Our customers run workshops whose hands all arrive within a few minutes of each other, and the gatekeeper writes their times by hand.
We want a dial time recorder: a floor-standing clock on which each worker picks his number on a dial and prints his own time.

1. At least 90 workers, each with a fixed number. All entries go on one daily sheet, in and out three times each.
2. Each entry shows hour and minute on the worker's own line. Stopping between two numbers must print nothing. A sound confirms a good entry.
3. One push with one hand, 40 N at most. A 100 N push must do no harm.
4. No outside power. Winding once a week, with a stock number 9 clock key (4.5 mm square).
5. Within two minutes a week once regulated, in a room at 10 to 30 °C.
6. A clock face at least 150 mm across.
7. Every number within reach, 550 to 1,450 mm above the floor.
8. No more than 800 wide, 700 deep and 1,550 mm high. It may be screwed to floor or wall.
9. No more than 70 kg without its stand, so that two people can carry it in.
10. Clock hands, sheet and works under lock. The timekeeper changes the sheet without tools.
11. Ribbon: 13 mm wide, on stock 40 mm typewriter spools (DIN 32755).
12. Ten years of 300 working days in a dusty entrance.
13. We expect to sell 300 a year. It is a premium product, one to a workshop: reliability and looks come before price, but tooling must suit the number.

We have a general machine shop with gear cutting, a joinery, sheet-metal cutting and a fitting shop. Foundries, plastics moulders, spring makers, platers, painters, rubber and glass merchants and clock-parts dealers supply us.

# The design

**What the brief asks of the machine**

Ninety workers at six entries make 540 prints a day, or 540 × 300 × 10 = 1.6 million in ten years. The load cases are a normal print, a 100 N push on the knob, a 500 N pull at the top of the ring, and a week's running of the clock.

**Design decisions**

1. **The sheet is wrapped round a drum that turns with the arm.** Choosing a number then brings its line under the type with no gearing. A flat sheet with 90 lines at 7 mm is 630 mm long and has to travel as far again: 1,260 mm of height, plus a rack drive. The drum measures 230.4 mm over the sheet, so 102 lines lie 2π × 115.2 / 102 = 7.1 mm apart. One of the 102 stations stays blank for the sheet's ends, which leaves 101 numbers.

2. **Number buttons stand in two rows, with the holes between them.** Buttons are 18 mm across and holes 7.5. On one shared circle each station needs 25.5 mm, so 91 stations need a radius of 369 mm and a ring about 770 wide. With buttons at radii of 294 and 327 and holes at 310, 102 stations fit in 686 mm.

3. **A pointed pin decides whether anything prints.** The knob carries a 4 mm pin that rests 2.4 mm in front of the ring. Its 1.2 mm tip enters a hole from up to 3.75 − 0.6 = 3.15 mm aside and draws the arm in. Further off it meets iron after a small part of the 26.5 mm stroke. The pin's final play of 1.75 mm each way shrinks to 0.65 mm at the sheet.

4. **The worker's push does the printing, not the clock.** I estimate 80 N on the type over the last 1.1 mm, or 0.044 J. A six-day week of 3,240 prints takes 143 J. A mainspring of 16 × 0.5 × 1,350 mm holds about 23 J at 1,600 MPa (volume × σ²/6E), so two of them could not do it.

5. **The push goes through the hollow main shaft.** It must work at every angle of the arm. The lever pushes a stem inside the 20 mm tube; a cross pin carries a round collar, which swings a rocker. The stem moves 5.9 mm, a leverage of 26.5 / 5.9 = 4.5. The rocker tips the printing head about 1.25 degrees, and the type, 186 mm behind the head's pivot, dips about 4 mm over a gap of 2.8. Rubber 3 mm thick under the sheet takes up the rest.
   - Force: 80 × 186 / 71.5 = 208 N at the head's screw, × 13.5 / 49 = 57 N at the collar, / 4.5 = 13 N at the knob. Springs and hammer add an estimated 10 N.
   - At 100 N the stem stops at the end of its slot. The 11 mm rod carries 100 × 216.5 / 131 = 166 MPa where it leaves the lever; cold-drawn free-cutting steel yields at about 400.

6. **The drum slides for the six columns; the head stays in line with the clock.** A sliding head would need a sliding drive and a moving pivot. A fork shifts the drum in steps of 9 mm, and a sprung ball drops into one of six seats. The knob comes out through the side of the case.

7. **The minute is squared before it prints.** Minute type turns continuously, so it may stand between two figures. As the head dips, a 60-tooth star wheel lands on a fixed sprung finder, which seats after about 2.2 mm, before the type lands. Play in the clock's coupling allows the correction. The hour wheel has 24 places. A snail lifts a lever through the hour and drops it between minutes 59 and 00, and a pawl steps the wheel.

8. **A half-second pendulum keeps time.** A seconds pendulum is 994 mm long and the case wall is 731 high. At 120 beats a minute the length is 248 mm. A steel rod 10 °C off changes the rate by 11.5e-6 × 10 / 2 × 604,800 = 35 s a week. Two barrels drive one pinion, which doubles the torque for the carry. One barrel turn runs 6 × 7.33 = 44 hours, so a week takes 3.8 turns.

9. **Metal, not oak, keeps the works in line.** Wood moves with the weather, and gaps of 2.4 and 2.8 mm can't depend on it. Two standards of cast aluminium, tied by rods, stand on steel runners; each holds a brass bush, as the steel shaft would wear bare aluminium. Four 20 mm rods hold the ring and pass through 26 mm holes in the front board. The runners reach 87 mm ahead of the front standard, to steady the overhanging ring. An iron ring also stands up to the pin's point; the price is weight.

10. **The arm stays where it is left.** A steel weight of 1.06 kg, 64 mm from the shaft, balances it inside the drum, and a wave washer gives friction.

**Making 300 a year**

- Buttons: 30,300 a year, the one piece that pays for an injection mould. ABS, with a peg for the ring.
- Ring and standards: sand-cast, the ring in grey iron and the standards in A356, with draft and fillets; seats milled, stations drilled in an indexing jig.
- Drum: sand-cast A356. The 15 mm web is thicker than the rim as cast (13.8), so that it can feed it. Rim and bore are turned in one chucking, so that every line prints alike.
- Rocker, hammer lever and trip pawl: laser-cut 450 HB wear steel, for 1.6 million strokes; bores reamed.
- Clock plates and wheel blanks: laser-cut brass; pivot holes reamed, teeth hobbed in standard modules, those of the escape wheel milled.
- Type wheels, barrels, collars, bushes, knob: turned brass or free-cutting steel.
- Case: oak-faced plywood, routed, with mitred oak mouldings, one section for the plinth and one for the cornice.
- Wall straps: laser-cut steel, 3 mm thick, bent.
- Bought: mainsprings, pendulum suspension, bell, ribbon and spools, glass, hinges, cam locks, pins and screws, those of the boards and hinges with security heads.

**Order of assembly**

1. Glue the pedestal. Press a bush into each standard and ream it. Build movement, printing head, drum, shaft and rear standard as separate groups.
2. On the front standard fit movement, bell and head, then shaft, rocker, hammer, drum and column fork.
3. Add rods and rear standard, then runners and floor. Lower the works on the pedestal and screw them down.
4. Add sides with doors, column scale and knob, cornice with wall straps, and front board with dial.
5. Fit hands and bezel, then its catch from behind, and the back board.
6. Screw on the ring, centred on the shaft, then the arm. Set type and hands alike and adjust the impression.
7. On site, screw the straps to the wall.

**Check against the brief**

1. Workers and entries: met, 101 numbers against 90, and six columns. A second push in the same column overprints the first, and nothing in the model prevents it: whether the buyer can live with that is still to be asked.
2. Right line: met if the hour's figures, still to be drawn, take up at most 4 mm across the line, as their pad is 7.3 mm wide and the shield's window 4.6. The selector pin's play (0.65 mm at the sheet), the drum pin's (0.05 × 115.2 / 10 = 0.58) and half of those 4 mm make 3.2 of the 3.5 mm in half a line. Between two numbers: met, as the ring stops the knob after 2.4 of its 26.5 mm, when the type has dipped about 0.4 of 2.8. Finding one's number, hour and minute: missed as yet, as the model has neither the figures on the type nor the numbers on the buttons. How two figures print clearly from a minute pad of 2π × 34 / 60 − 1.6 = 2.0 by 4 mm is to be worked out. The hour's step and the bell's trip and strike are to be tested.
3. Push: about 23 N plus friction, to be tested against 40. At 100 N the lever's rod holds by the sum above; the rest of the load path, and a push with the pin against the ring, are to be tested.
4. Winding: the key fits, as the squares measure 4.5 mm. Running time is estimated at 10 days, and 7.9 once the oil is old, which is little to spare; to be tested.
5. Timekeeping: to be tested. A twentieth of a turn of the rating nut is about 43 s a week.
6. Clock face: met, 176 mm, of which 166 shows inside the bezel, against 150.
7. Reach: met, the knob sweeps from 652 to 1,312 mm, within 550 to 1,450.
8. Size: met, 686 × 624 × 1,420 mm against 800 × 700 × 1,550. Standing free, it tips at a pull of about 95 N at the top of the ring (estimate), so it must be screwed to the wall at every site, whether or not the public can reach it. Two steel straps on the roof, 30 × 3 mm, take a 6 mm screw each, 1,405 mm up. For a man who leans back on the ring I take 500 N: (500 − 95) × 1,325 / 1,405 = 382 N, or 191 N on each strap, and 191 × 25 / (30 × 3² / 6) = 106 MPa in its bend; the steel yields at 235. Screws and plugs for masonry go in the box, but have yet to be added to the parts list; any other wall needs fixings for the same load. Whether the glued case and the works' screws in the floor stand that pull is to be tested before release.
9. Mass: about 67.5 kg estimated against 70, too near the limit for an estimate: to be weighed. Ring, standards and runners make 23 of it. Standards of iron would weigh about 11 kg, which is 11 × (1 − 2.7 / 7.2) = 7 kg more than in A356, and would miss the limit at over 74. The lighter ones take 7 × 9.81 × 286 / 1,325 = 15 N off the pull that tips the machine, 1,325 mm up, as they stand on average 286 mm behind the pedestal's front edge. They also give about half as much again as iron (72 GPa against about 105): what that takes from the gaps of 2.4 and 2.8 mm is to be worked out.
10. Locks: met against hands and ordinary screwdrivers, but for the column knob. It unscrews by hand from outside and lets out the detent's spring and ball, so it must be secured with thread lock. The screws of the front and back boards and of the hinges are outside, so they all have security heads, a six-lobed socket with a pin in it. The bezel's catch is reached only through a locked door. Two thumb screws hold the sheet, so no tools are needed, but the rear one is reached through a gap of 49 mm at most between drum and rear standard: to be tested.
11. Ribbon: met, 13 mm wide on 40 mm spools to DIN 32755. It is reversed by hand.
12. Ten years: to be tested. The hour wheel's seat, 2 mm long on an 8 mm pipe, is short: its grip is to be worked out, and the wheel given a longer hub if that is too little. The hands may only be set forward, as the snail's step jams on the carry lever going back; the model has no guard against this yet, and needs one. Dust: missed as drawn. The column slot, 12 mm wide, the 3 mm gap round the main shaft in the front board and the 1 mm gaps round the four front rods are open, and need brush or felt seals.
13. Tooling: one mould, otherwise patterns and jigs. Price: not costed.

design.py (build123d, millimetres) builds the pieces and their assembly, and ends with product, the parts list, where each made piece names the folder of its shop programs. Its other words: bodies: what moves as one, the first standing still; joins: how the copies of a body hold; joints: a tree, each at 0 in the pose drawn; stops: copies that meet at the end of a range; loops: pins that close a linkage; couples: gears, screws, belts and cables; followers: pushed along until they touch; springs: their two ends; order: each copy with the way it comes from, and how far; show: about six seconds of the product at work; along: threaded on before the wire is fixed; bends: pressed aside as the other moves; limbs: a latch, tab or flap that bends as part of its piece; yearly: how many are made in a year; spec: the ratings, loads, sizes and flows of such a product. Part 1 of 3:

FILE: design.py
"""Dial time recorder on its pedestal: a daily machine for 101 workers."""
from math import acos, atan2, copysign, cos, degrees, pi, radians, sin, sqrt, tan

from build123d import *

# y runs back from the face of the case; heights named _H count from the main shaft.

RUN, TIGHT, COVER_TIGHT = 0.05, 0.03, 0.08  # play of a bearing, interference of the press fits
PITCH = {2: 0.4, 3: 0.5, 4: 0.7, 5: 0.8, 6: 1, 8: 1.25, 16: 1}
CLEAR = {3: 3.4, 4: 4.5, 5: 5.5, 6: 6.6, 8: 9}


def polar(r, angle):
    return r * cos(radians(angle)), r * sin(radians(angle))


# Case
PLY, CASE_W, PEDESTAL = 18, 382, 492
CASE_D = 450
PLINTH, PLINTH_OUT, WALL, CORNICE, CORNICE_OUT = 75, 16, 731, 82, 35
MOULD_IN, LEDGE, TONGUE = 23, 14, 8  # inner face, rebate and groove of the mouldings
SHAFT_Z, CLOCK_H = 982, 152
WALL_Z = PEDESTAL + PLINTH + WALL / 2
ROOF_Z = PEDESTAL + PLINTH + WALL + CORNICE
FLOOR_H = PEDESTAL + PLY - SHAFT_Z
BEARER_W, BEARER_H, BEARER_Y, BEARER_SCREWS = 25, 15, (30, 426), (50, 190, 385)
SOLE_H = FLOOR_H + BEARER_H
BOARD_SCREWS = [(i * (CASE_W - PLY) / 2, WALL_Z - SHAFT_Z + j * 300) for i in (-1, 1) for j in (-1, 1)]
FLOOR_SCREWS = [(-90, 0), (90, 0)]
NAME_Z, NAME_PINS, BRAD_X, LABEL_Z = 522, (-40, 40), 158, 1332
STRAP_X, STRAP_L, STRAP_T, STRAP_UP, STRAP_SCREWS = (-130, 130), 90, 3, 40, (-62, -78)  # the screws' places count from the wall
DOOR_W, DOOR_L, DOOR_T, DOOR_UP, STILE, LOCK_X = 337, 370, 12, 148, 44, -145
HINGE_X, HINGE_Z, HINGE_HOLES, LEAF_HOLE = 169.5, PLY + 2.5, (-120, 0, 120), 11

# Number ring and arm
RING_R, RIM_R, WINDOW_R, RING_T, SPOKE_T, BAR = 343, 278, 265, 13, 8, 29
BRACE_R, BRACE_X, SPOKE_ANGLES, ROD_X = 203, 400, (28, -45), 130
RING_Y, SEAT, ROD_THREAD = -75, 1.5, 23  # its face; depth of the seats and threads of its rods
STATIONS, FIRST, HOLE_R, HOLE_D, BUTTON_R = 102, 1.3, 310, 7.5, (294, 327)
ANGLES = [90 - FIRST - k * 360 / STATIONS for k in range(1, STATIONS)]
ARM_ANGLE = ANGLES[4]
BUTTONS = [polar(BUTTON_R[k % 2], a) for k, a in enumerate(ANGLES, 1)]
RODS = [(i * ROD_X, j * ROD_X) for j in (1, -1) for i in (-1, 1)]
LEVER_Y, PIVOT_R, GUIDE_R, KNOB_R, KNOB_D = -124, -85, 108, 314.5, 30
LEVER_D, ROD_D, JOINT_R, CROSS_T = 16, 11, 98, 18
PRESS, PIN_TILT, PIN_GAP, PIN_BACK, PIN_POINT = 3.8, 3.7, 2.4, 9, (1.2, 14)  # the selector pin starts behind the knob's centre; its point
PIN_WAY = (0, cos(radians(PIN_TILT)), -sin(radians(PIN_TILT)))
PIN_L = PIN_BACK + (RING_Y - PIN_GAP - LEVER_Y) / cos(radians(PIN_TILT))
KNOB_SEAT, SPIGOT_D, SPIGOT_L, SOCKET = 14, 9, 20, 30  # from the ball's centre to its flat; the rod's ends in knob and lever
CROSS_Y = RING_Y - 2.5
REACH = CROSS_Y - LEVER_Y  # from the back of the crosshead to the lever
GUIDE_PINS, FORK_RELIEFS = (5, 13), [(x, CROSS_T - 1.4) for x in (-4.2, 4.2)]

# Frame, shaft and drum
FRONT_Y, REAR_Y, STANDARD_T, PILLAR = 117, 411, 12, 40
INNER_Y = FRONT_Y + STANDARD_T
RAILS = [(158, 40), (80, 48), (0, 24), (-ROD_X, 26)]  # height and width
FEET = [y + STANDARD_T / 2 for y in (FRONT_Y, REAR_Y)]
SHAFT_D, BUSH_D, SHAFT_Y, SHAFT_END = 20, 36, CROSS_Y - CROSS_T, 423
STEM_Y, COLLAR_Y, COLLAR_PIN_Y, STEM_END, SEAT_PIN_Y = LEVER_Y + LEVER_D / 2, 180, 167, 175, 228
STEM_STROKE, KEY_D, KEY_DEPTH = 5.9, 6.2, 2.5  # the end of its slot stops the stem; the seat that keys the crosshead
COLUMNS, COLUMN = 6, 9
SHIFT = (COLUMNS - 1) * COLUMN
DRUM_Y, DRUM_L, DRUM_R, RIM_IN, WEB_T, BOSS_R, DRUM_STOCK = 262, 100, 112, 103.5, 15, 22, 1.5
DRUM_BORE, DRUM_SEAT, DRUM_TIGHT, LAND = 28, 16, 0.05, 21  # seats of hub and bush; the bored lands under the clamp screws
PAPER_W, FACING_T, PAPER_T = 84, 3, 0.2
PAPER_R = DRUM_R + FACING_T + PAPER_T
HUB_L, HUB_PIN, GROOVE, GROOVE_W, WEIGHT_R, WEIGHT_D, WEIGHT_L = 24, 6.5, 12, 6.2, 64, 65, 41
FORK_Y, BLOCK_L, BLOCK_SCREWS, BALL_OUT = DRUM_Y - GROOVE - 0.1, 100, (17, 30), 10.25
BALL_Y, KNOB_OUT = FORK_Y - 6 - BLOCK_L / 2, 37.5 - BALL_OUT  # the knob is tightened on the block
COLUMN_SLOT, SCALE_PINS, SCALE_TICKS = (BALL_Y + SHIFT / 2, -ROD_X), (-38, 38), (11, 18)  # y and height of the slot's middle
CLAMP_D, VEE_W, CLAMP_SCREWS = 5, 8, (14, DRUM_L - 14)  # the sheet's ends lie in a vee of 60 degrees, at the blank station
VEE_R = sqrt(DRUM_R ** 2 - VEE_W ** 2 / 4) - VEE_W / 2 / tan(radians(30))
CLAMP_R, FACING_GAP = VEE_R + CLAMP_D + 2 * PAPER_T, degrees(VEE_W / DRUM_R)
SHAFT_SLOTS = [(COLLAR_PIN_Y - 2, STEM_STROKE + 1.9, 4.2), (DRUM_Y - HUB_PIN, SHIFT, 6.1)]  # y, travel, width

# Printing head
PIVOT_Y, PIVOT_D, YOKE_T, YOKE_X, HEAD_Y, HEAD_T, LUG = 159, 7, 10, 52, 357, 4, 16
ROCKER_Y, ROCKER_H, TOE, NOSE, LIFT_H = 185, 67, 49, 13.5, 94
IMPRESSION = (-1.5, ROCKER_H + NOSE)
LUG_X = (-YOKE_X - LUG / 2 - 0.1, YOKE_X + LUG / 2 + 0.1, 4.1 + LUG / 2)
LUGS = list(zip(LUG_X, (CLOCK_H, CLOCK_H, ROCKER_H)))
TYPE_Y, TYPE_R, ARBOR_D, DOG_R, DOG_HOLE = 345, 34, 5, 16, 5.6
NOTCH_W, NOTCH_R, TYPE_HOLES = 1.6, TYPE_R - 0.2, [(-17, 0), (17, 0)]
TYPE_SHAFT_Y = PIVOT_Y - YOKE_T / 2 - 10.2
BARS, TIMING = [(-40, 196), (40, 196), (-45, 132), (45, 132)], (7, 0)  # a pin through the timing holes sets snail and star wheel alike
SPOOL_X, SPOOL_H, SPOOL_Y, ROLL_R, RIBBON_T, FEED_R, FEED_TOOTH = 62, 155, TYPE_Y + 8.3, 15, 0.1, 16, 1.2
RIBBON_H = CLOCK_H - TYPE_R - 0.05
GUIDES = [(i * (SPOOL_X + ROLL_R - 2 - RIBBON_T), RIBBON_H + 2) for i in (-1, 1)]
SHIELD_Y, SHIELD_H, SHIELD_T = 328, RIBBON_H - RIBBON_T - 0.05, 0.05
FINDER_Y, STAR_R, STAR_TOOTH, FINDER_GAP, FINDER_L = 364.5, 21, 1.7, 0.7, 53
FINDER_H, POST_L = CLOCK_H - STAR_R - FINDER_GAP, REAR_Y - FINDER_Y
REVERSE, PAWL_T, PAWL_L = 4, 0.8, 52  # the feed pawl slides from one ratchet to the other

# Hour carry: places count from the type shaft
CARRY_PIVOT, CARRY_PAWL, CARRY_STOP, CARRY_SCREWS = (-40, 24), (23, 31), (22.95, 5.9), [(-27, 47.5), (-19, 47.5)]
SNAIL_LOW, SNAIL_HIGH, SNAIL_STEP = 8, 12.3, 73.8  # its step passes the nose between the minutes 59 and 00
HOUR_R, HOUR_TOOTH, HOUR_TURN, JUMPER_NOSE = 20, 2.2, 7.5, (-19.85, 0.8)  # the jumper's nose lies in the teeth of the ratchet
CARRY_SPRING_X, CARRY_SEATS = -10, (28, 43)

# Bell: places count from the rocker's pivot, back and up
HAMMER_PIVOT, HAMMER_REST, BEAK, TRIP_PIVOT, TRIP_STOP = (53, 0), (64, 4.5), (39.8, 4.8), (45, 31), (40.3, 21)
TRIP_GAP, TRIP_LIP = 1, 1.8  # the pawl's lip lies so far under and behind the hammer's beak
BELL_X, BELL_R, HAMMER_T, HAMMER_DOWN, HAMMER_TILT = -63, 27.5, 10, 16, 10.7
HAMMER_X, HAMMER_ROOT, HAMMER_R, HAMMER_BEND, HAMMER_L = -7.7, 20, 10, 41, 92

# Clock: places count from the centre of the dial, levels forward from the rear plate
BEZEL_R, DIAL_R, SIGNAL, BEZEL_HINGE, CATCH_X = 96, 88, (38, 0), (100.5, 8), -92.8
BEZEL_IN = DIAL_R + 1.5  # the bezel's back edge swings inward past the dial as it opens
MINUTES, HOURS = 1.5, 11
GLASS_Z = 10.5
TICKS = [(60, 75, 79, 1.1), (12, 56, 69, 3)]  # count, from and to radius, width
HAND_Z, HAND_T, HAND_SQUARE, NECK_D, NECK_L = 4.2, 0.8, 3.6, 4.8, 32  # the minute hand sits on a square; the hour pipe runs on the neck
MINUTE_Y, MINUTE_END = 0.1 - HAND_Z - HAND_T, TYPE_SHAFT_Y - 3
DIAL_PINS = [polar(DIAL_R - 3, a) for a in (90, 210, 330)]
HINGE_SCREWS = [(112, 4), (112, 15)]
HOOK, HOOK_REST = (CATCH_X - 30, 0), (CATCH_X - 14, 0.55)
PLATE_T, BACK_Y = 2.5, 74.5
POSTS = [(i * 98, h) for h in (18, -72) for i in (-1, 1)]
REAR_POSTS = [(x, CLOCK_H + h) for x, h in POSTS]
PAWL_POSTS, FINDER_POSTS = REAR_POSTS[:2], REAR_POSTS[2:]
BARRELS = [(-55.7, -34), (55.7, -34)]
HOOK_NECK, HOOK_HEAD, SPRING_EYE = 4, 5.5, 6  # the mainspring's outer eye passes over the hook's head and draws under it
SQUARE, SQUARE_Z, ARBOR_END = 4.5, 45.2, 64.5  # takes a number 9 clock key
SECOND, THIRD, ESCAPE, MOTION = (0, -40), (-15, 36), (18, 36), (0, 24)
ESCAPE_R, ESCAPE_TEETH, PALLET_W, ANCHOR_TAIL, BOB = 20, 30, 1.4, 11, 259  # on its spring it swings as a pendulum of 248, 120 beats a minute
ANCHOR = (ESCAPE[0] + ESCAPE_R * sqrt(2), ESCAPE[1])
CRUTCH_T, CRUTCH_FORK = 1.5, 22
CLICK_SCREWS, SWING_Y, COCK_UP, CRUTCH, BARREL_LEVEL = [(12.5, 49), (12.5, 58)], 97, 11, 50, 17.5
GEARS = {  # module, teeth of wheel and pinion, shift of the pinion
    "barrel": (1, 96, 16, 0.1), "second": (0.8, 88, 12, 0.3), "centre": (0.5, 144, 12, 0.3),
    "third": (0.5, 120, 12, 0.3), "motion": (0.8, 45, 15, 0.3), "hour": (0.8, 48, 12, 0.3)}
BACKLASH = 0.06
UP = (Align.CENTER, Align.CENTER, Align.MIN)


# ---- Shared features

def outline(*points, mode=Mode.ADD):
    """A polygon in the current sketch."""
    area = sum(a[0] * b[1] - a[1] * b[0] for a, b in zip(points, points[1:] + points[:1]))
    Polygon(*(points if area > 0 else points[::-1]), align=None, mode=mode)


def holes(d, *points):
    with Locations(*(points or [(0, 0)])):
        Circle(d / 2, mode=Mode.SUBTRACT)


def drilled(d, depth, *places):
    """Holes that go down from each place."""
    with Locations(*places):
        Cylinder(d / 2, depth, align=(Align.CENTER, Align.CENTER, Align.MAX), mode=Mode.SUBTRACT)


def tapped(d, depth, *places):
    """Blind threads, drilled three pitches deeper."""
    drilled(d, depth, *places)
    drilled(round(d - PITCH[d] + 0.01, 1), depth + 3 * PITCH[d], *places)


def facing(origin, way):
    return Plane(origin, z_dir=way).location


def ends(length, x=0, y=0):
    return facing((x, y, 0), (0, 0, -1)), Pos(x, y, length)


def plate(sketch, thickness):
    with BuildPart() as p:
        extrude(sketch.sketch, thickness)
    return p.part


def revolved(*points):
    with BuildPart() as p:
        with BuildSketch(Plane.XZ):
            outline(*points)
        revolve()
    return p.part


def turned(*steps, bore=0, edge=0.3):
    """Steps of (diameter, up to z), from z = 0, with a chamfer at each end."""
    points, z = [], 0
    for d, top in steps:
        points += [(d / 2, z), (d / 2, top)]
        z = top
    for k in range(1, len(points) - 1, 2):
        rise = points[k + 1][0] - points[k][0]
        if abs(rise) < 0.3:  # a small step is a lead-in
            low = k + (rise < 0)
            points[low] = (points[low][0], points[low][1] - copysign(0.5, rise))
    first, last = points[0][0], points[-1][0]
    return revolved((bore / 2, 0), (first - edge, 0), (first, edge), *points[1:-1], (last, z - edge), (last - edge, z), (bore / 2, z))


def tube(d, bore, length):
    return revolved((bore / 2, 0), (d / 2, 0), (d / 2, length), (bore / 2, length))


def gear(name, pinion=False):
    """Module, teeth and shift of one gear of a pair."""
    module, wheel, leaves, shift = GEARS[name]
    return (module, leaves, shift) if pinion else (module, wheel, -shift)


def tip_d(name, pinion=False):
    module, count, shift = gear(name, pinion)
    return module * (count + 2 + 2 * shift)


def teeth(name, pinion=False):
    """Involute teeth of 20 degrees, the first on +X."""
    module, count, shift = gear(name, pinion)
    pitch, tip, angle = module * count / 2, tip_d(name, pinion) / 2, radians(20)
    base, root = pitch * cos(angle), tip - 2.25 * module

    def half(r):
        a = acos(min(1, base / r))
        return degrees((pi / 2 + 2 * shift * tan(angle) - BACKLASH / module) / count + tan(angle) - angle - tan(a) + a)

    flank = [max(base, root), (max(base, root) + tip) / 2, tip]
    with BuildLine() as tooth:
        for side in (-1, 1):
            ThreePointArc(*[polar(r, side * half(r)) for r in flank])
            if base > root:
                Line(polar(root, side * half(root)), polar(base, side * half(root)))
        RadiusArc(polar(tip, half(tip)), polar(tip, -half(tip)), tip)
        RadiusArc(polar(root, 360 / count - half(root)), polar(root, half(root)), root)
    return Face(Wire([e.rotate(Axis.Z, k * 360 / count) for k in range(count) for e in tooth.edges()]))


def saw_teeth(count, r, depth, hand=1, land=0.1):
    """Ratchet teeth with a steep face on +X; it looks clockwise for hand = 1."""
    step = 360 / count
    outline(*[polar(radius, hand * (k + a) * step) for k in range(count) for radius, a in ((r - depth, 0), (r, 0), (r, land))])


def crossings(hub, rim, spoke, count=4):
    """The windows between a wheel's spokes."""
    with BuildSketch() as s:
        Circle(rim)
        Circle(hub, mode=Mode.SUBTRACT)
        with PolarLocations(rim / 2, count):
            Rectangle(rim + 2, spoke, mode=Mode.SUBTRACT)
        fillet(s.vertices(), 1.5)
    return s.sketch


def wheel(name, seat, thickness=2, crossed=True):
    with BuildSketch() as s:
        add(teeth(name))
        holes(seat - TIGHT)
        if crossed:
            add(crossings(seat / 2 + 6, tip_d(name) / 2 - 6, 4), mode=Mode.SUBTRACT)
    return plate(s, thickness)


def with_teeth(blank, name, start, end):
    with BuildPart() as p:
        add(blank)
        with BuildSketch(Plane.XY.offset(start)):
            Circle(tip_d(name, True) / 2 + 1)
            add(teeth(name, True), mode=Mode.SUBTRACT)
        extrude(amount=end - start, mode=Mode.SUBTRACT)
    return p.part


def set_screwed(blank, thread, r, z):
    """A thread from +X into the bore."""
    with BuildPart() as p:
        add(blank)
        drilled(thread, r, facing((r, 0, z), (1, 0, 0)))
    return p.part


# ---- Pedestal and case: oak mouldings and oak-faced plywood

def pedestal_panel(width, rebated_sides):
    with BuildPart() as p:
        Box(width, PEDESTAL, PLY / 2, align=UP)
        with Locations((0, -PLY / 2, PLY / 2)):  # rebates
            Box(width - 2 * PLY * rebated_sides, PEDESTAL - PLY, PLY / 2, align=UP)
    return p.part


def make_pedestal_face():
    return pedestal_panel(CASE_W + 2 * PLINTH_OUT, True)


def make_pedestal_side():
    return pedestal_panel(CASE_D + 2 * PLINTH_OUT - PLY, False)


def make_pedestal_top():
    with BuildSketch() as s:
        Rectangle(CASE_W + 2 * PLINTH_OUT - PLY, CASE_D + 2 * PLINTH_OUT - PLY)
        holes(3.5, *FLOOR_SCREWS)
    return plate(s, PLY)


def plinth_section():
    with BuildSketch() as s:
        with BuildLine():
            Polyline((0, PLINTH), (-PLY / 2, PLINTH), (-PLY / 2, PLINTH - TONGUE), (-PLY, PLINTH - TONGUE), (-PLY, PLINTH), (-MOULD_IN, PLINTH),
                     (-MOULD_IN, PLY), (-LEDGE, PLY), (-LEDGE, 0), (PLINTH_OUT - 2, 0), (PLINTH_OUT, 2), (PLINTH_OUT, 55), (15, 56))
            RadiusArc((15, 56), (6, 68), -12.5)
            RadiusArc((6, 68), (0, PLINTH), 7.5)
        make_face()
    return s.sketch


def cornice_section():
    with BuildSketch() as s:
        with BuildLine():
            Polyline((CORNICE_OUT - 2, 77), (CORNICE_OUT, 77), (CORNICE_OUT, CORNICE), (-LEDGE, CORNICE), (-LEDGE, CORNICE - PLY), (-MOULD_IN, CORNICE - PLY),
                     (-MOULD_IN, 0), (-PLY, 0), (-PLY, TONGUE), (-PLY / 2, TONGUE), (-PLY / 2, 0), (3, 0), (3, 3))
            RadiusArc((3, 3), (8, 10), 8)
            ThreePointArc((8, 10), (12, 14), (10, 18))
            Polyline((10, 18), (10, 48), (13, 48))
            RadiusArc((13, 48), (20, 60), -14)
            Polyline((20, 60), (20, 62), (24, 62))
            RadiusArc((24, 62), (CORNICE_OUT - 2, 77), 18)
        make_face()
    return s.sketch


def moulding(section, length):
    """Along X, its face toward +Y, mitred at both ends."""
    with BuildPart() as p:
        extrude(Plane.YZ * section, length, both=True)
        with BuildSketch():
            outline((-length / 2 + 40, -40), (length / 2 - 40, -40), (length / 2 + 40, 40), (-length / 2 - 40, 40))
        extrude(amount=100, mode=Mode.INTERSECT)
    return p.part


def make_plinth_end():
    return moulding(plinth_section(), CASE_W)


def make_plinth_side():
    return moulding(plinth_section(), CASE_D)


def make_cornice_end():
    return moulding(cornice_section(), CASE_W)


def make_cornice_side():
    return moulding(cornice_section(), CASE_D)


def case_board():
    with BuildSketch() as s:
        Rectangle(CASE_W - 2 * LEDGE, CASE_D - 2 * LEDGE)
    return plate(s, PLY)


def make_roof():
    with BuildPart() as p:
        add(case_board())
        drilled(2.8, 14, *[(x, CASE_D / 2 + CORNICE_OUT + y, PLY) for x in STRAP_X for y in STRAP_SCREWS])
    return p.part


def make_wall_strap():
    """It lies on the roof; its upright end is screwed to the wall."""
    with BuildPart() as p:
        with BuildSketch(Plane.YZ) as s:
            outline((0, 0), (0, STRAP_UP), (-STRAP_T, STRAP_UP), (-STRAP_T, STRAP_T), (-STRAP_L, STRAP_T), (-STRAP_L, 0))
            fillet([v for v in s.vertices() if abs(v.X) + abs(v.Y) < 0.01], 2 * STRAP_T)
            fillet([v for v in s.vertices() if abs(v.X + STRAP_T) + abs(v.Y - STRAP_T) < 0.01], STRAP_T)
        extrude(amount=15, both=True)
        with Locations(*[(0, y, STRAP_T) for y in STRAP_SCREWS]):
            CounterSinkHole(CLEAR[4] / 2, 4, counter_sink_angle=90)
        drilled(CLEAR[6], STRAP_T, facing((0, 0, 25), (0, 1, 0)))
    return p.part


def make_floor():
    with BuildPart() as p:
        add(case_board())
        with Locations(*[Pos(x, y, PLY) for x, y in FLOOR_SCREWS]):
            CounterSinkHole(CLEAR[5] / 2, 5, counter_sink_angle=90)
        drilled(3.5, PLY, *[(i * ROD_X, y - CASE_D / 2, PLY) for i in (-1, 1) for y in BEARER_SCREWS])
    return p.part


def make_bearer():
    with BuildPart() as p:
        with Locations((0, sum(BEARER_Y) / 2)):
            Box(BEARER_W, BEARER_Y[1] - BEARER_Y[0], BEARER_H, align=UP)
        with Locations(*[(0, y, BEARER_H) for y in BEARER_SCREWS]):
            CounterSinkHole(CLEAR[5] / 2, 5, counter_sink_angle=90)
        with Locations(*[facing((0, y, 0), (0, 0, -1)) for y in FEET]):
            CounterSinkHole(CLEAR[6] / 2, 6.75, counter_sink_angle=90)
    return p.part

def side_panel(door_up):
    with BuildPart() as p:
        Box(CASE_D - 2 * PLY, WALL + 2 * TONGUE, PLY / 2, align=UP)
        Box(CASE_D - 2 * PLY, WALL, PLY, align=UP)
        with BuildSketch(), Locations((0, door_up)):  # doorway and its rebate
            RectangleRounded(DOOR_W - 17, DOOR_L - 17, 8)
        extrude(amount=PLY, mode=Mode.SUBTRACT)
        with BuildSketch(Plane.XY.offset(PLY)), Locations((0, door_up)):
            RectangleRounded(DOOR_W + 3, DOOR_L + 3, 9.5)
        extrude(amount=-DOOR_T, mode=Mode.SUBTRACT)
        drilled(2, 12, *[(HINGE_X + LEAF_HOLE, door_up + y, PLY) for y in HINGE_HOLES])
        drilled(2.8, 25, *[facing((copysign(CASE_D / 2 - PLY, x), h + SHAFT_Z - WALL_Z, PLY / 2), (x, 0, 0)) for x, h in BOARD_SCREWS])
    return p.part


def make_case_side():
    return side_panel(-DOOR_UP)


def make_column_side():
    with BuildPart() as p:
        add(side_panel(DOOR_UP))
        with BuildSketch(), Locations((COLUMN_SLOT[0] - CASE_D / 2, COLUMN_SLOT[1] + SHAFT_Z - WALL_Z)):  # for the column knob
            SlotCenterToCenter(SHIFT, 15)
        extrude(amount=PLY, mode=Mode.SUBTRACT)
    return p.part


def make_column_scale():
    with BuildPart() as p:
        with BuildSketch():
            RectangleRounded(88, 44, 3)
            SlotCenterToCenter(SHIFT + 1, 12, mode=Mode.SUBTRACT)
            holes(1.7, *[(x, 0) for x in SCALE_PINS])
        extrude(amount=1)
        with BuildSketch(Plane.XY.offset(1)), Locations((0, sum(SCALE_TICKS) / 2)), GridLocations(COLUMN, 0, COLUMNS, 1):
            SlotCenterToCenter(SCALE_TICKS[1] - SCALE_TICKS[0], 1.1, rotation=90)
        extrude(amount=-0.3, mode=Mode.SUBTRACT)
    return p.part


def make_back_board():
    with BuildPart() as p:
        with Locations((0, WALL_Z - SHAFT_Z)):
            Box(CASE_W, WALL - 0.6, PLY, align=UP)
        with Locations(*[(x, h, PLY) for x, h in BOARD_SCREWS]):
            CounterSinkHole(CLEAR[4] / 2, 4, counter_sink_angle=90)
    return p.part


def make_front_board():
    with BuildPart() as p:
        add(make_back_board())
        drilled(26, PLY, *[(x, h, PLY) for x, h in [(0, 0), *RODS]])
        drilled(14, PLY, *[(x, CLOCK_H + h, PLY) for x, h in [(0, 0), *BARRELS]])
        drilled(10, PLY, (CATCH_X, CLOCK_H, PLY))
        drilled(2.5, 15, ends(0, HOOK[0], CLOCK_H)[0])
        drilled(2, 14, *[(x, CLOCK_H + h, PLY) for x, h in HINGE_SCREWS])
        drilled(20, 3, (SIGNAL[0], CLOCK_H, PLY))
    return p.part

def make_door():
    with BuildPart() as p:
        with BuildSketch():
            RectangleRounded(DOOR_W, DOOR_L, 8)
            RectangleRounded(DOOR_W - 2 * STILE, DOOR_L - 2 * STILE, 8, mode=Mode.SUBTRACT)
            holes(16.2, (LOCK_X, 0))
            holes(2, *[(HINGE_X - LEAF_HOLE, y) for y in HINGE_HOLES])
        extrude(amount=DOOR_T)
        with BuildSketch(Plane.XY.offset(DOOR_T)):
            RectangleRounded(DOOR_W - 2 * STILE + 18, DOOR_L - 2 * STILE + 18, 6.5)
        extrude(amount=-4, mode=Mode.SUBTRACT)
    return p.part


def make_nameplate():
    with BuildSketch() as s:
        RectangleRounded(88, 22, 1)
        holes(1.7, *[(x, 0) for x in NAME_PINS])
    return plate(s, 1)


def make_label():
    with BuildSketch() as s:
        Rectangle(160, 27)
    return plate(s, 2)


# ---- Number ring and arm

def ring_windows():
    with BuildSketch() as hoop:
        Circle(BRACE_R)
        Circle(BRACE_R - BAR, mode=Mode.SUBTRACT)
    with BuildSketch() as braces:
        with GridLocations(BRACE_X, 0, 3, 1):
            add(hoop.sketch)
        Rectangle(2 * ROD_X, 2 * RING_R, mode=Mode.SUBTRACT)
    with BuildSketch() as s:
        Circle(WINDOW_R)
        add(braces.sketch, mode=Mode.SUBTRACT)
        with Locations((-ROD_X, 0), (ROD_X, 0)):
            Rectangle(BAR, 2 * RING_R, mode=Mode.SUBTRACT)
        for a in SPOKE_ANGLES:
            length = ROD_X / cos(radians(a))
            with Locations(*[Rot(0, 0, b) * Pos(length / 2, 0) for b in (a, 180 - a)]):
                Rectangle(length, BAR - 2, mode=Mode.SUBTRACT)
        Circle(29, mode=Mode.SUBTRACT)
        corners = [v for v in s.vertices() if abs(v.Y) > 1]
        cusps = [v for v in corners if abs(v.X) < 30 or ROD_X < abs(v.X) < BRACE_R and abs(v.Y) < 100]
        eyes = [v for v in corners if abs(v.X) > 245 and abs(v.Y) < 100]
        for radius, group in ((3, cusps), (14, eyes), (7, [v for v in corners if v not in cusps + eyes])):
            fillet([v for v in s.vertices() if any(v.distance(w) < 0.01 for w in group)], radius)
    return s.sketch


def ring_casting():
    with BuildPart() as p:
        add(revolved((0, 0), (RING_R, 0), (RING_R - 0.3, SPOKE_T), (0, SPOKE_T)))
        for window in ring_windows().faces():
            extrude(window, SPOKE_T, dir=(0, 0, 1), taper=-3, mode=Mode.SUBTRACT)
        fillet([e for w in p.faces().sort_by(Axis.Z)[-1].inner_wires() for e in w.edges()], 4)
        add(revolved((WINDOW_R + 5, SPOKE_T), (RING_R - 0.3, SPOKE_T), (RING_R - 1.3, RING_T), (RIM_R, RING_T)))
        add(revolved((0, SPOKE_T), (24, SPOKE_T), (19, RING_T), (0, RING_T)))
    return p.part


def make_number_ring():
    with BuildPart() as p:
        add(ring_casting())
        drilled(18, SEAT, *[(x, h, SPOKE_T) for x, h in RODS])
        drilled(21, SEAT, *[facing((x, h, 0), (0, 0, -1)) for x, h in RODS])  # seats of the rods
        bores = ((HOLE_D, [polar(HOLE_R, a) for a in ANGLES]), (4.1, BUTTONS), (CLEAR[8], RODS), (SHAFT_D + 1, [(0, 0)]))
        add([Solid.make_cylinder(d / 2, RING_T, Plane(place)) for d, places in bores for place in places], mode=Mode.SUBTRACT)
    return p.part


def make_button():
    with BuildPart() as p:
        Cone(9, 8.9, 2.5, align=UP)
        fillet(p.edges().sort_by(Axis.Z)[-1], 1.5)
        with Locations((0, 0, -5)):  # peg
            Cone(1.95, 2, 5, align=UP)
    return p.part


def spacer_rod(d, length):
    with BuildPart() as p:
        add(turned((d, length), edge=0.5))
        tapped(8, ROD_THREAD, *ends(length))
    return p.part


def make_front_rod():
    return spacer_rod(20, FRONT_Y - RING_Y - RING_T + SEAT)


def make_rosette():
    return turned((50, 2), (25.8, 14), bore=22, edge=0.5)


def make_crosshead():
    with BuildPart() as p:
        with BuildSketch() as s:
            with Locations((0, (PIVOT_R + GUIDE_R) / 2)):
                Rectangle(ROD_D, GUIDE_R - PIVOT_R + 16)
            outline((-20, 0), (0, -42), (20, 0), (0, 42))
            fillet([v for v in s.vertices() if abs(v.Y) < 40], 20)
            holes(SHAFT_D + RUN)
            holes(CLEAR[5], (0, PIVOT_R))
        extrude(amount=CROSS_T)
        drilled(6, 20, facing((20, 0, CROSS_T / 2), (1, 0, 0)))
        drilled(3 - TIGHT, ROD_D, *[facing((ROD_D / 2, GUIDE_R, z), (1, 0, 0)) for z in GUIDE_PINS])
    return p.part


def fork_outline():
    with BuildSketch() as s:
        with Locations((0, (CROSS_T - 4 + REACH + 8) / 2)):
            RectangleRounded(27, REACH + 12 - CROSS_T, 3)
        with Locations((0, CROSS_T - 5)):
            Rectangle(ROD_D + 0.1, 10, mode=Mode.SUBTRACT)
        with Locations((0, REACH + 3)):
            RectangleRounded(ROD_D + 0.2, 22, 3.5, mode=Mode.SUBTRACT)
    return s.sketch


def make_pivot_fork():
    with BuildPart() as p:
        extrude(fork_outline(), 16)
        drilled(4.4, 16, *[(x, y, 16) for x, y in FORK_RELIEFS])
        drilled(5 - TIGHT, 27, facing((13.5, REACH, 8), (1, 0, 0)))
        drilled(5, REACH - CROSS_T, facing((0, CROSS_T, 8), (0, -1, 0)))
    return p.part


def make_lever_guide():
    with BuildPart() as p:
        with BuildSketch():
            for width, mode in ((ROD_D + 7, Mode.ADD), (ROD_D + 0.1, Mode.SUBTRACT)):
                with Locations((0, REACH)):
                    Circle(width / 2, mode=mode)
                Rectangle(width, REACH, align=(Align.CENTER, Align.MIN), mode=mode)
        extrude(amount=12)
        drilled(3, ROD_D + 7, *[facing((ROD_D / 2 + 3.5, y, 6), (1, 0, 0)) for y in GUIDE_PINS])
    return p.part


def make_lever():
    length = JOINT_R - PIVOT_R + 7
    with BuildPart() as p:
        add(turned((ROD_D, 17), (LEVER_D, length), edge=1))
        drilled(ROD_D + RUN, SOCKET + 1, (0, 0, length))
        drilled(3, LEVER_D, facing((LEVER_D / 2, 0, length - SOCKET + 8), (1, 0, 0)))
        drilled(5 + RUN, ROD_D, facing((ROD_D / 2, 0, 7), (1, 0, 0)))
    return p.part


def make_lever_rod():
    """It goes into the lever at its full size; the cross pins set the knob's radius and aim."""
    centre = SOCKET + KNOB_R - JOINT_R
    with BuildPart() as p:
        add(turned((ROD_D, centre - KNOB_SEAT), (SPIGOT_D, centre - KNOB_SEAT + SPIGOT_L), edge=0.5))
        drilled(3 - TIGHT, ROD_D, facing((ROD_D / 2, 0, 8), (1, 0, 0)))
        drilled(4 + RUN, 2 * ROD_D, facing(Vector(0, 0, centre) + Vector(PIN_WAY) * ROD_D, PIN_WAY))
    return p.part


def make_knob():
    with BuildPart() as p:
        with BuildSketch(Plane.XZ):
            Circle(KNOB_D / 2)
            outline((0, -KNOB_SEAT), (KNOB_D, -KNOB_SEAT), (KNOB_D, KNOB_D), (0, KNOB_D), mode=Mode.INTERSECT)
        revolve()
        drilled(SPIGOT_D + RUN, SPIGOT_L + 1, facing((0, 0, -KNOB_SEAT), (0, 0, -1)))
        drilled(4 - TIGHT, KNOB_D / 2 + PIN_BACK, facing(Vector(PIN_WAY) * KNOB_D / 2, PIN_WAY))
    return p.part


def make_selector_pin():
    """Its point draws the arm into line from 3 mm aside."""
    return revolved((0, 0), (1.6, 0), (2, 0.6), (2, PIN_L - PIN_POINT[1]), (PIN_POINT[0] / 2, PIN_L), (0, PIN_L))


# ---- Frame, main shaft and drum

def standard_casting(stock=0):
    with BuildSketch() as s:
        with Locations(*[(i * ROD_X, SOLE_H - 3) for i in (-1, 1)]):
            Rectangle(26, 181 - SOLE_H, align=(Align.CENTER, Align.MIN))
        for h, width in RAILS:
            with Locations((0, h)):
                Rectangle(2 * ROD_X, width)
        Circle(26)
        fillet([v for v in s.vertices() if v.Y > SOLE_H + 1], 8)
    with BuildPart() as p:
        extrude(Pos(0, 0, -stock) * s.sketch, STANDARD_T + 2 * stock, taper=1.5)
    return p.part


def make_standard():
    with BuildPart() as p:
        add(standard_casting())
        split(bisect_by=Plane((0, SOLE_H, 0), z_dir=(0, 1, 0)))  # milled soles
        for d, points in ((BUSH_D - TIGHT, [(0, 0)]), (CLEAR[8], [*RODS, (0, CLOCK_H)]), (CLEAR[6], LUGS),
                          (CLEAR[4], [(BELL_X, 0), *[(x, CLOCK_H + h) for x, h in POSTS]])):
            drilled(d, STANDARD_T, *[(x, h, STANDARD_T) for x, h in points])
        drilled(13, 3, facing((0, LIFT_H, 0), (0, 0, -1)))
        tapped(6, 15, *[facing((i * ROD_X, SOLE_H, STANDARD_T / 2), (0, -1, 0)) for i in (-1, 1)])
    return p.part


def make_shaft_bush():
    return turned((BUSH_D, STANDARD_T), bore=SHAFT_D + RUN)


def make_tie_rod():
    return spacer_rod(16, REAR_Y - INNER_Y)


def make_index_rod():
    with BuildPart() as p:
        add(make_tie_rod())
        drilled(4, 3, *[facing((0, 8, REAR_Y - BALL_Y - k * COLUMN), (0, 1, 0)) for k in range(COLUMNS)])
    return p.part


def make_main_shaft():
    with BuildPart() as p:
        add(turned((SHAFT_D, SHAFT_END - SHAFT_Y), bore=10, edge=0.5))
        with BuildSketch(Plane.YZ):
            for y, travel, width in SHAFT_SLOTS:
                with Locations((0, SHAFT_END - y - travel / 2)):
                    SlotCenterToCenter(travel, width, rotation=90)
            with Locations((0, SHAFT_END - SEAT_PIN_Y)):
                Circle((6 - TIGHT) / 2)
        extrude(amount=SHAFT_D, both=True, mode=Mode.SUBTRACT)
        drilled(KEY_D, KEY_DEPTH, facing((SHAFT_D / 2, 0, SHAFT_END - CROSS_Y + CROSS_T / 2), (1, 0, 0)))
    return p.part


def make_stem():
    with BuildPart() as p:
        add(turned((9.5, STEM_END - STEM_Y), edge=1))
        drilled(4.1, 10, facing((5, 0, STEM_END - COLLAR_PIN_Y), (1, 0, 0)))
    return p.part


def make_stem_spring():
    return tube(9, 7, SEAT_PIN_Y - 3 - STEM_END)


def make_sliding_collar():
    with BuildPart() as p:
        add(turned((52, 5), (32, 20), bore=SHAFT_D + 0.1))
        drilled(4 - TIGHT, 32, facing((16, 0, COLLAR_Y - COLLAR_PIN_Y), (1, 0, 0)))
    return p.part


def make_shaft_collar():
    return set_screwed(turned((36, 12), bore=SHAFT_D + RUN), 6, 18, 6)


def make_drum_hub():
    with BuildPart() as p:
        add(turned((DRUM_BORE, DRUM_SEAT), *[(d, DRUM_SEAT + z) for d, z in ((50, GROOVE), (36, GROOVE + GROOVE_W), (50, HUB_L))], bore=SHAFT_D + 0.1))
        drilled(6 - TIGHT, 50, facing((25, 0, DRUM_SEAT + HUB_PIN), (1, 0, 0)))
    return p.part


def make_drum_bush():
    return turned((36, 2), (DRUM_BORE, 2 + DRUM_SEAT), bore=SHAFT_D + 0.1)


def drum_casting():
    """Rim, web and boss, drafted both ways from the middle of the web."""
    middle, web, end = DRUM_L / 2, (DRUM_L - WEB_T) / 2, -DRUM_STOCK
    with BuildPart() as p:
        with BuildSketch(Plane.XZ) as s:
            outline((0, end), (BOSS_R, end), (BOSS_R + 2, web), (RIM_IN - 2.8, web), (RIM_IN - 1.6, end), (DRUM_R + DRUM_STOCK, end), (DRUM_R + DRUM_STOCK + 1, middle), (0, middle))
            fillet([v for v in s.vertices() if abs(v.Y - web) < 0.01], 3.5)
        revolve()
        mirror(about=Plane.XY.offset(middle))
    return p.part


def vee(inset=0):
    """The groove for the sheet's ends, on +Y."""
    half, bottom = VEE_W / 2 - inset, VEE_R + 2 * inset
    top = bottom + half / tan(radians(30))
    outline((0, bottom), (half, top), (half, PAPER_R + 1), (-half, PAPER_R + 1), (-half, top), mode=Mode.SUBTRACT)


def make_drum():
    """Rim and bore are turned in one chucking, so that every line prints alike."""
    with BuildPart() as p:
        add(drum_casting())
        with BuildSketch():
            Circle(DRUM_R)
            holes(DRUM_BORE - DRUM_TIGHT)
            holes(CLEAR[6], polar(WEIGHT_R, -90 - FIRST))
            vee()
        extrude(amount=DRUM_L, mode=Mode.INTERSECT)
        add([Pos(0, 0, z) * tube(2 * RIM_IN, 2 * RIM_IN - 10, LAND) for z in (0, DRUM_L - LAND)], mode=Mode.SUBTRACT)
        drilled(CLEAR[3], 15, *[facing((0, DRUM_R, z), (0, 1, 0)) for z in CLAMP_SCREWS])
    return p.part


def make_drum_facing():
    """A strip wrapped round the drum; its ends lie on both sides of the vee."""
    with BuildPart() as p:
        with BuildSketch(Plane.YZ.rotated((0, 0, FACING_GAP / 2))):
            outline((DRUM_R, 0), (DRUM_R + FACING_T, 0), (DRUM_R + FACING_T, PAPER_W), (DRUM_R, PAPER_W))
        revolve(revolution_arc=360 - FACING_GAP)
    return p.part


def make_balance_weight():
    with BuildPart() as p:
        add(turned((WEIGHT_D, WEIGHT_L), edge=0.5))
        tapped(6, 16, (0, 0, WEIGHT_L))
    return p.part


def make_sheet_clamp():
    """Two thumb screws draw it into the vee, on both ends of the sheet and below its face."""
    with BuildPart() as p:
        add(turned((CLAMP_D, DRUM_L)))
        drilled(3, CLAMP_D, *[facing((0, CLAMP_D / 2, z), (0, 1, 0)) for z in CLAMP_SCREWS])
    return p.part


def make_column_fork():
    with BuildSketch() as s:
        with BuildLine():
            for centre, r in (((0, 0), 28), ((ROD_X, -ROD_X), 15), ((ROD_X + BLOCK_SCREWS[1], -ROD_X), 10)):
                CenterArc(centre, r, 0, 360)
        make_hull()
        with Locations(polar(25, 135)):
            SlotCenterToCenter(50, 36.4, rotation=135, mode=Mode.SUBTRACT)
        holes(17, (ROD_X, -ROD_X))
        holes(CLEAR[5], *[(ROD_X + x, -ROD_X) for x in BLOCK_SCREWS])
    return plate(s, 6)


def make_column_block():
    with BuildPart() as p:
        with Locations((0, 12.5)):
            Box(25, 50, BLOCK_L, align=UP)
        drilled(16.1, BLOCK_L, (0, 0, BLOCK_L))
        drilled(6.8, 37.5, facing((0, 37.5, BLOCK_L / 2), (0, 1, 0)))
        drilled(8, 14, facing((0, 37.5, BLOCK_L / 2), (0, 1, 0)))
        tapped(5, 12, *[ends(BLOCK_L, 0, h)[0] for h in BLOCK_SCREWS])
    return p.part


def make_detent_spring():
    return tube(6, 4.6, KNOB_OUT - 14)


def make_column_knob():
    """It seats the detent spring, and comes out through the side of the case."""
    return turned((8, 9.5), (6.2, 12), (10, 38.5), (20, 52.5), edge=0.9)


# ---- Printing head

def square_bar(size, length, thread, depth, both_ends, cross_d=0, *cross_z):
    with BuildPart() as p:
        Box(size, size, length, align=UP)
        tapped(thread, depth, *ends(length)[not both_ends:])
        for z in cross_z:
            drilled(cross_d, size, facing((size / 2, 0, z), (1, 0, 0)))
    return p.part


def make_head_lug():
    return square_bar(LUG, PIVOT_Y - INNER_Y + LUG / 2, 6, 15, False, PIVOT_D + RUN, LUG / 2)


def make_rocker_lug():
    rear = HAMMER_REST[0] + 5
    with BuildPart() as p:
        add(square_bar(LUG, ROCKER_Y - INNER_Y + rear, 6, 15, False, 5, rear, rear - HAMMER_PIVOT[0]))
        drilled(3 - TIGHT, LUG, facing((LUG / 2, HAMMER_REST[1], 5), (1, 0, 0)))
    return p.part


def make_head_bar():
    return square_bar(10, HEAD_Y - PIVOT_Y - YOKE_T / 2, 4, 12, True, 3, HEAD_Y - SHIELD_Y)


def make_finder_post():
    return square_bar(10, POST_L, 4, 12, True)


def make_rocker():
    with BuildPart() as p:
        with BuildSketch():
            outline((-6, 0), (-6, -30), (-1, 6 - TOE), (5, -TOE), (6, -30), (6, 0))
            outline((4, -5), (TRIP_STOP[0] + 3, TRIP_STOP[1] - 5), (TRIP_PIVOT[0] + 5, TRIP_PIVOT[1] - 2), (TRIP_PIVOT[0] - 3, TRIP_PIVOT[1] + 4), (0, 8))
            outline((-8, 4), (0, 8), (-5, NOSE + 2), (-9, NOSE))
            for centre, r in (((0, 0), 10), ((-8, NOSE), 4), ((0, -TOE), 5), (TRIP_PIVOT, 6)):
                with Locations(centre):
                    Circle(r)
            holes(PIVOT_D + RUN)
            holes(3, TRIP_PIVOT)
            holes(3 - TIGHT, TRIP_STOP)
        extrude(amount=8)
    return p.part


def make_trip_pawl():
    """It hangs from the rocker and lifts the hammer until the beak slips off; going back, its bevel lets it pass."""
    back, lip, tip = TRIP_STOP[0] - 1.5, BEAK[1] - TRIP_GAP, BEAK[0] + TRIP_LIP
    with BuildSketch() as s:
        outline((tip, lip), (back, lip), (back, 24), (TRIP_PIVOT[0] + 2, 27.5), (TRIP_PIVOT[0] - 1, 35), (32, 30), (32, -3), (tip - 6.5, -3), (tip, lip - 0.3))
        with Locations(TRIP_PIVOT):
            Circle(4.5)
        holes(4 + RUN, TRIP_PIVOT)
    return plate(s, 3)

def make_hammer_lever():
    """Its tail comes up against a pin; the wire then springs on, and the hammer strikes and stands clear."""
    x, y, rest = BEAK[0] - HAMMER_PIVOT[0], BEAK[1], HAMMER_REST[1] - 1.5
    with BuildPart() as p:
        with BuildSketch():
            outline((x, y), (x + 4.5, y + 1.6), (-6, 0), (-6, -HAMMER_DOWN - 6), (6, -HAMMER_DOWN - 4), (6, -3), (14, -3), (14, rest), (6, rest), (2, 9), (x + 5, y + 7.4), (x, y + 0.3))
            Circle(7.5)
            holes(PIVOT_D + RUN)
        extrude(amount=HAMMER_T)
        drilled(3 - TIGHT, 15, Pos(6, -HAMMER_DOWN, HAMMER_T / 2) * Rot(0, 0, HAMMER_TILT) * facing((1, 0, 0), (1, 0, 0)))
    return p.part


def hammer_path():
    with BuildLine() as path:
        first = Line((0, 0), (HAMMER_ROOT, 0))
        bend = JernArc(first @ 1, first % 1, HAMMER_R, -HAMMER_BEND)
        PolarLine(bend @ 1, HAMMER_L, direction=bend % 1)
    return path.wire()


def make_hammer_wire():
    with BuildPart() as p:
        with BuildSketch(Plane.YZ):
            Circle(1.5)
        sweep(path=hammer_path())
        chamfer([f.edge() for f in p.faces().filter_by(GeomType.PLANE)], 0.3)
    return p.part


def make_hammer():
    with BuildPart() as p:
        add(turned((10, 18), edge=1.5))
        drilled(3 - TIGHT, 10, ends(18)[0])
    return p.part


def make_yoke():
    with BuildPart() as p:
        with BuildSketch() as s:
            outline((-8.5, 71), (3.5, 71), (3.5, 82), (14, 90), (14, 112), (YOKE_X, 124), (YOKE_X, 204),
                    (-YOKE_X, 204), (-YOKE_X, 124), (-14, 112), (-14, 90), (-8.5, 82))
            fillet(s.vertices(), 4)
            holes(ARBOR_D + RUN, (0, CLOCK_H))
            holes(CLEAR[4], *BARS)
            holes(4, IMPRESSION)
        extrude(amount=YOKE_T)
        drilled(13, 2, (0, LIFT_H, YOKE_T))
        tapped(5, 12, *[facing((i * YOKE_X, CLOCK_H, YOKE_T / 2), (i, 0, 0)) for i in (-1, 1)])
    return p.part


def make_lift_spring():
    return tube(12, 9, PIVOT_Y - INNER_Y)


def make_head_plate():
    with BuildPart() as p:
        with BuildSketch() as s:
            outline((-82, 113), (82, 113), (82, 165), (48, 204), (-48, 204), (-82, 165))
            Circle(PAPER_R + 6, mode=Mode.SUBTRACT)
            fillet(s.vertices(), 4)
            holes(6 + RUN, (-SPOOL_X, SPOOL_H), (SPOOL_X, SPOOL_H))
            holes(4 - TIGHT, *GUIDES)
            with Locations((0, CLOCK_H)):
                holes(ARBOR_D + RUN)
                holes(2, TIMING)
                holes(3, CARRY_PIVOT, *CARRY_SCREWS)
                holes(3 - TIGHT, CARRY_STOP)
                with Locations((CARRY_SPRING_X, CARRY_SEATS[0] + 16)):  # room for the carry spring and the end of the pawl's screw
                    SlotCenterToCenter(28, 8, rotation=90, mode=Mode.SUBTRACT)
                with Locations((CARRY_PAWL[0] - 0.5, CARRY_PAWL[1] + 3.5)):
                    SlotCenterToCenter(8, 6, rotation=90, mode=Mode.SUBTRACT)
        extrude(amount=HEAD_T)
        with Locations(*[facing((x, h, 0), (0, 0, -1)) for x, h in BARS]):
            CounterSinkHole(CLEAR[4] / 2, 4.5, counter_sink_angle=90)
    return p.part

def make_type_shaft():
    return turned((ARBOR_D, FINDER_Y - TYPE_SHAFT_Y))


def make_coupling():
    with BuildPart() as p:
        add(set_screwed(turned((42, 3), (12, 10), bore=ARBOR_D + RUN), 3, 6, 6.5))
        drilled(3 - TIGHT, 3, (0, DOG_R, 3))
        drilled(DOG_HOLE, 3, (0, -DOG_R, 3))  # its play lets the finder square the minute
    return p.part


def make_set_collar():
    return set_screwed(turned((12, 6.5), bore=ARBOR_D + RUN), 3, 6, 3.25)


def type_wheel(blank, pads, z):
    """One pad for each figure; a pad looks down."""
    # the raised figures are left off
    with BuildPart() as p:
        add(blank)
        with BuildSketch(Plane.XY.offset(z)):
            with PolarLocations(NOTCH_R + 1, pads, 180 / pads - 90):
                SlotCenterToCenter(2, NOTCH_W)
            with Locations(*TYPE_HOLES):  # they hold it for milling
                Circle(CLEAR[5] / 2)
        extrude(amount=4, mode=Mode.SUBTRACT)
    return p.part


def make_minute_type_wheel():
    return type_wheel(set_screwed(turned((2 * TYPE_R, 4), (14, 12), bore=ARBOR_D + RUN), 3, 7, 8.5), 60, 0)


def make_hour_type_wheel():
    return type_wheel(turned((8, 3.4), (20, 4.8), (2 * TYPE_R, 8.8), bore=ARBOR_D + RUN), 24, 4.8)


def make_hour_ratchet():
    with BuildSketch() as s:
        saw_teeth(24, HOUR_R, HOUR_TOOTH, -1)
        holes(8 - TIGHT)
    return plate(s, 3)


def make_carry_snail():
    """It lifts the carry lever through the hour, and lets it drop at once."""
    spiral = [polar(SNAIL_LOW + (SNAIL_HIGH - SNAIL_LOW) * k / 12, SNAIL_STEP + 24 + 28 * k) for k in range(13)]
    with BuildSketch() as s:
        with BuildLine():
            CenterArc((0, 0), SNAIL_LOW, SNAIL_STEP, 24)
            for k in range(0, 12, 2):
                ThreePointArc(*spiral[k:k + 3])
            Line(spiral[-1], polar(SNAIL_LOW, SNAIL_STEP))
        make_face()
        holes(ARBOR_D - TIGHT)
        holes(2, TIMING)
    return plate(s, 2.5)


def make_carry_lever():
    (a, b), (c, d), seat = CARRY_PIVOT, CARRY_PAWL, CARRY_SEATS[0]
    with BuildSketch() as s:
        outline((a, b - 4), (-9, 18), (-0.3, SNAIL_LOW), (0, SNAIL_LOW), (0, 19), (c + 1, d - 4.5), (c - 1, d + 4), (0, seat), (a, seat))
        with Locations(CARRY_PIVOT, CARRY_PAWL):
            Circle(5)
        with Locations((CARRY_SPRING_X, seat)):
            Rectangle(3.6, 8)
        holes(4 + RUN, CARRY_PIVOT)
        holes(3, CARRY_PAWL)
    return plate(s, 3)


def make_carry_pawl():
    """Its lobe leans it on the ratchet; at the end of the drop its back lies at a pin, so that the wheel can't run on."""
    c, d = CARRY_PAWL
    with BuildSketch() as s:
        outline(polar(HOUR_R - HOUR_TOOTH + 0.05, HOUR_TURN + 0.1), (20.9, 5), (24.5, 16), (35, 18), (36, 25), (c + 2, d + 4), (c - 4, d), (19.6, 12), (19.2, 8))
        with Locations(CARRY_PAWL):
            Circle(4.5)
        holes(4 + RUN, CARRY_PAWL)
    return plate(s, 3)


def make_carry_block():
    """It seats the carry spring and carries the jumper."""
    with BuildSketch() as s:
        with Locations((CARRY_SCREWS[0][0] - 5, CARRY_SEATS[1])):
            RectangleRounded(28, 9, 1, align=Align.MIN)
        with Locations((CARRY_SPRING_X, CARRY_SEATS[1])):
            Rectangle(2.8, 8)
        holes(CLEAR[3], *CARRY_SCREWS)
    return plate(s, 4)


def make_carry_spring():
    return tube(6.6, 5.6, CARRY_SEATS[1] - CARRY_SEATS[0])


def make_jumper():
    x, y = JUMPER_NOSE
    with BuildSketch() as s:
        with Locations((CARRY_SCREWS[0][0] - 4, CARRY_SEATS[1])):
            RectangleRounded(16, 9, 1, align=Align.MIN)
        outline((x, y - 2), (x, y + 2), (x - 1.8, y + 3), (x - 1.8, CARRY_SEATS[1]), (x - 2.7, CARRY_SEATS[1]), (x - 2.7, y - 2))
        with Locations(JUMPER_NOSE):
            Circle(2)
        holes(CLEAR[3], *CARRY_SCREWS)
    return plate(s, 0.8)


def make_star_wheel():
    with BuildSketch() as s:
        saw_teeth(60, STAR_R, STAR_TOOTH, land=0.02)
        holes(ARBOR_D - TIGHT)
        holes(2, TIMING)
    return plate(s, 3)


def make_finder():
    """Its point stands on a springy tongue: it seats before the type lands, and then gives way."""
    with BuildSketch() as s:
        with Locations((0, PAPER_R + 5.5 - 150)):
            Circle(150)
        with Locations((-FINDER_L - 12, 95)):
            Rectangle(12, FINDER_H + 0.7 - 95, align=Align.MIN)
        Circle(PAPER_R + 2, mode=Mode.SUBTRACT)
        outline((-102, 76), (102, 76), (102, 140), (-102, 140), mode=Mode.INTERSECT)
        outline(*[(x, FINDER_H + h) for x, h in ((-0.05, 0), (-2.4, -3.3), (-FINDER_L, 0.7), (-FINDER_L, -0.8), (-0.05, -4.8))])
        fillet([v for v in s.vertices() if abs(v.X + FINDER_L) < 0.01 and v.Y < FINDER_H], 2)
        with Locations(*FINDER_POSTS):
            Circle(7)
        holes(CLEAR[4], *FINDER_POSTS)
    return plate(s, 2)


def make_spool_spindle():
    """A knurled nut and a wave washer hold the spool on it, and let it slip at the ribbon's end."""
    return turned((6, 7.7), (14, 11.4), (5, 28.7), (3, 30.2), (4, 37))


def make_ribbon_shield():
    """Its window lets only the lowest minute and hour print."""
    with BuildSketch() as s:
        with Locations((0, 9.5)):
            RectangleRounded(102, 31, 3)
        with Locations((0, TYPE_Y - SHIELD_Y)):
            RectangleRounded(4.6, 10, 0.5, mode=Mode.SUBTRACT)
        holes(CLEAR[3], *[(x, 0) for x, _ in BARS[2:]])
    return plate(s, SHIELD_T)


def make_shield_spacer():
    return turned((6, BARS[2][1] - 5 - SHIELD_H), bore=3.2, edge=0.2)


def make_feed_ratchet():
    with BuildSketch() as s:
        saw_teeth(36, FEED_R, FEED_TOOTH)
        holes(6 - TIGHT)
    return plate(s, 3)


def make_feed_pawl():
    """A slide with a springy leg for each ratchet; the one that is in mesh feeds a tooth as the head rises."""
    (post_x, post_h), top = PAWL_POSTS[1], SPOOL_H + PAWL_L
    tip = SPOOL_X - FEED_R + FEED_TOOTH + 0.4 - REVERSE / 2  # it lies 0.4 into the ratchet
    with BuildSketch() as s:
        outline((0, top), (post_x - 9, top), (post_x - 9, post_h - 7), (post_x + 9, post_h - 7), (post_x + 9, top + 10), (0, top + 10))
        fillet([v for v in s.vertices() if v.X > 1], 5)
        outline((tip - 3, top), (tip - 3, SPOOL_H), (tip, SPOOL_H), (tip - 2, SPOOL_H + 3), (tip - 2, top))
        with Locations(PAWL_POSTS[1]):
            SlotCenterToCenter(REVERSE - 0.2, 5.7, mode=Mode.SUBTRACT)
        mirror(about=Plane.YZ)
    return plate(s, PAWL_T)


# ---- Clock movement

def clock_plate():
    with BuildSketch() as s:
        outline((-106, -80), (106, -80), (106, 26), (60, 58), (-30, 58), (-106, 26))
        fillet(s.vertices(), 6)
        holes(CLEAR[4], *POSTS)
        holes(6.5 + RUN, *BARRELS)
        holes(4 + RUN, SECOND)
        holes(ARBOR_D + RUN)
        holes(2.5 + RUN, THIRD, ESCAPE, ANCHOR)
    return s.sketch
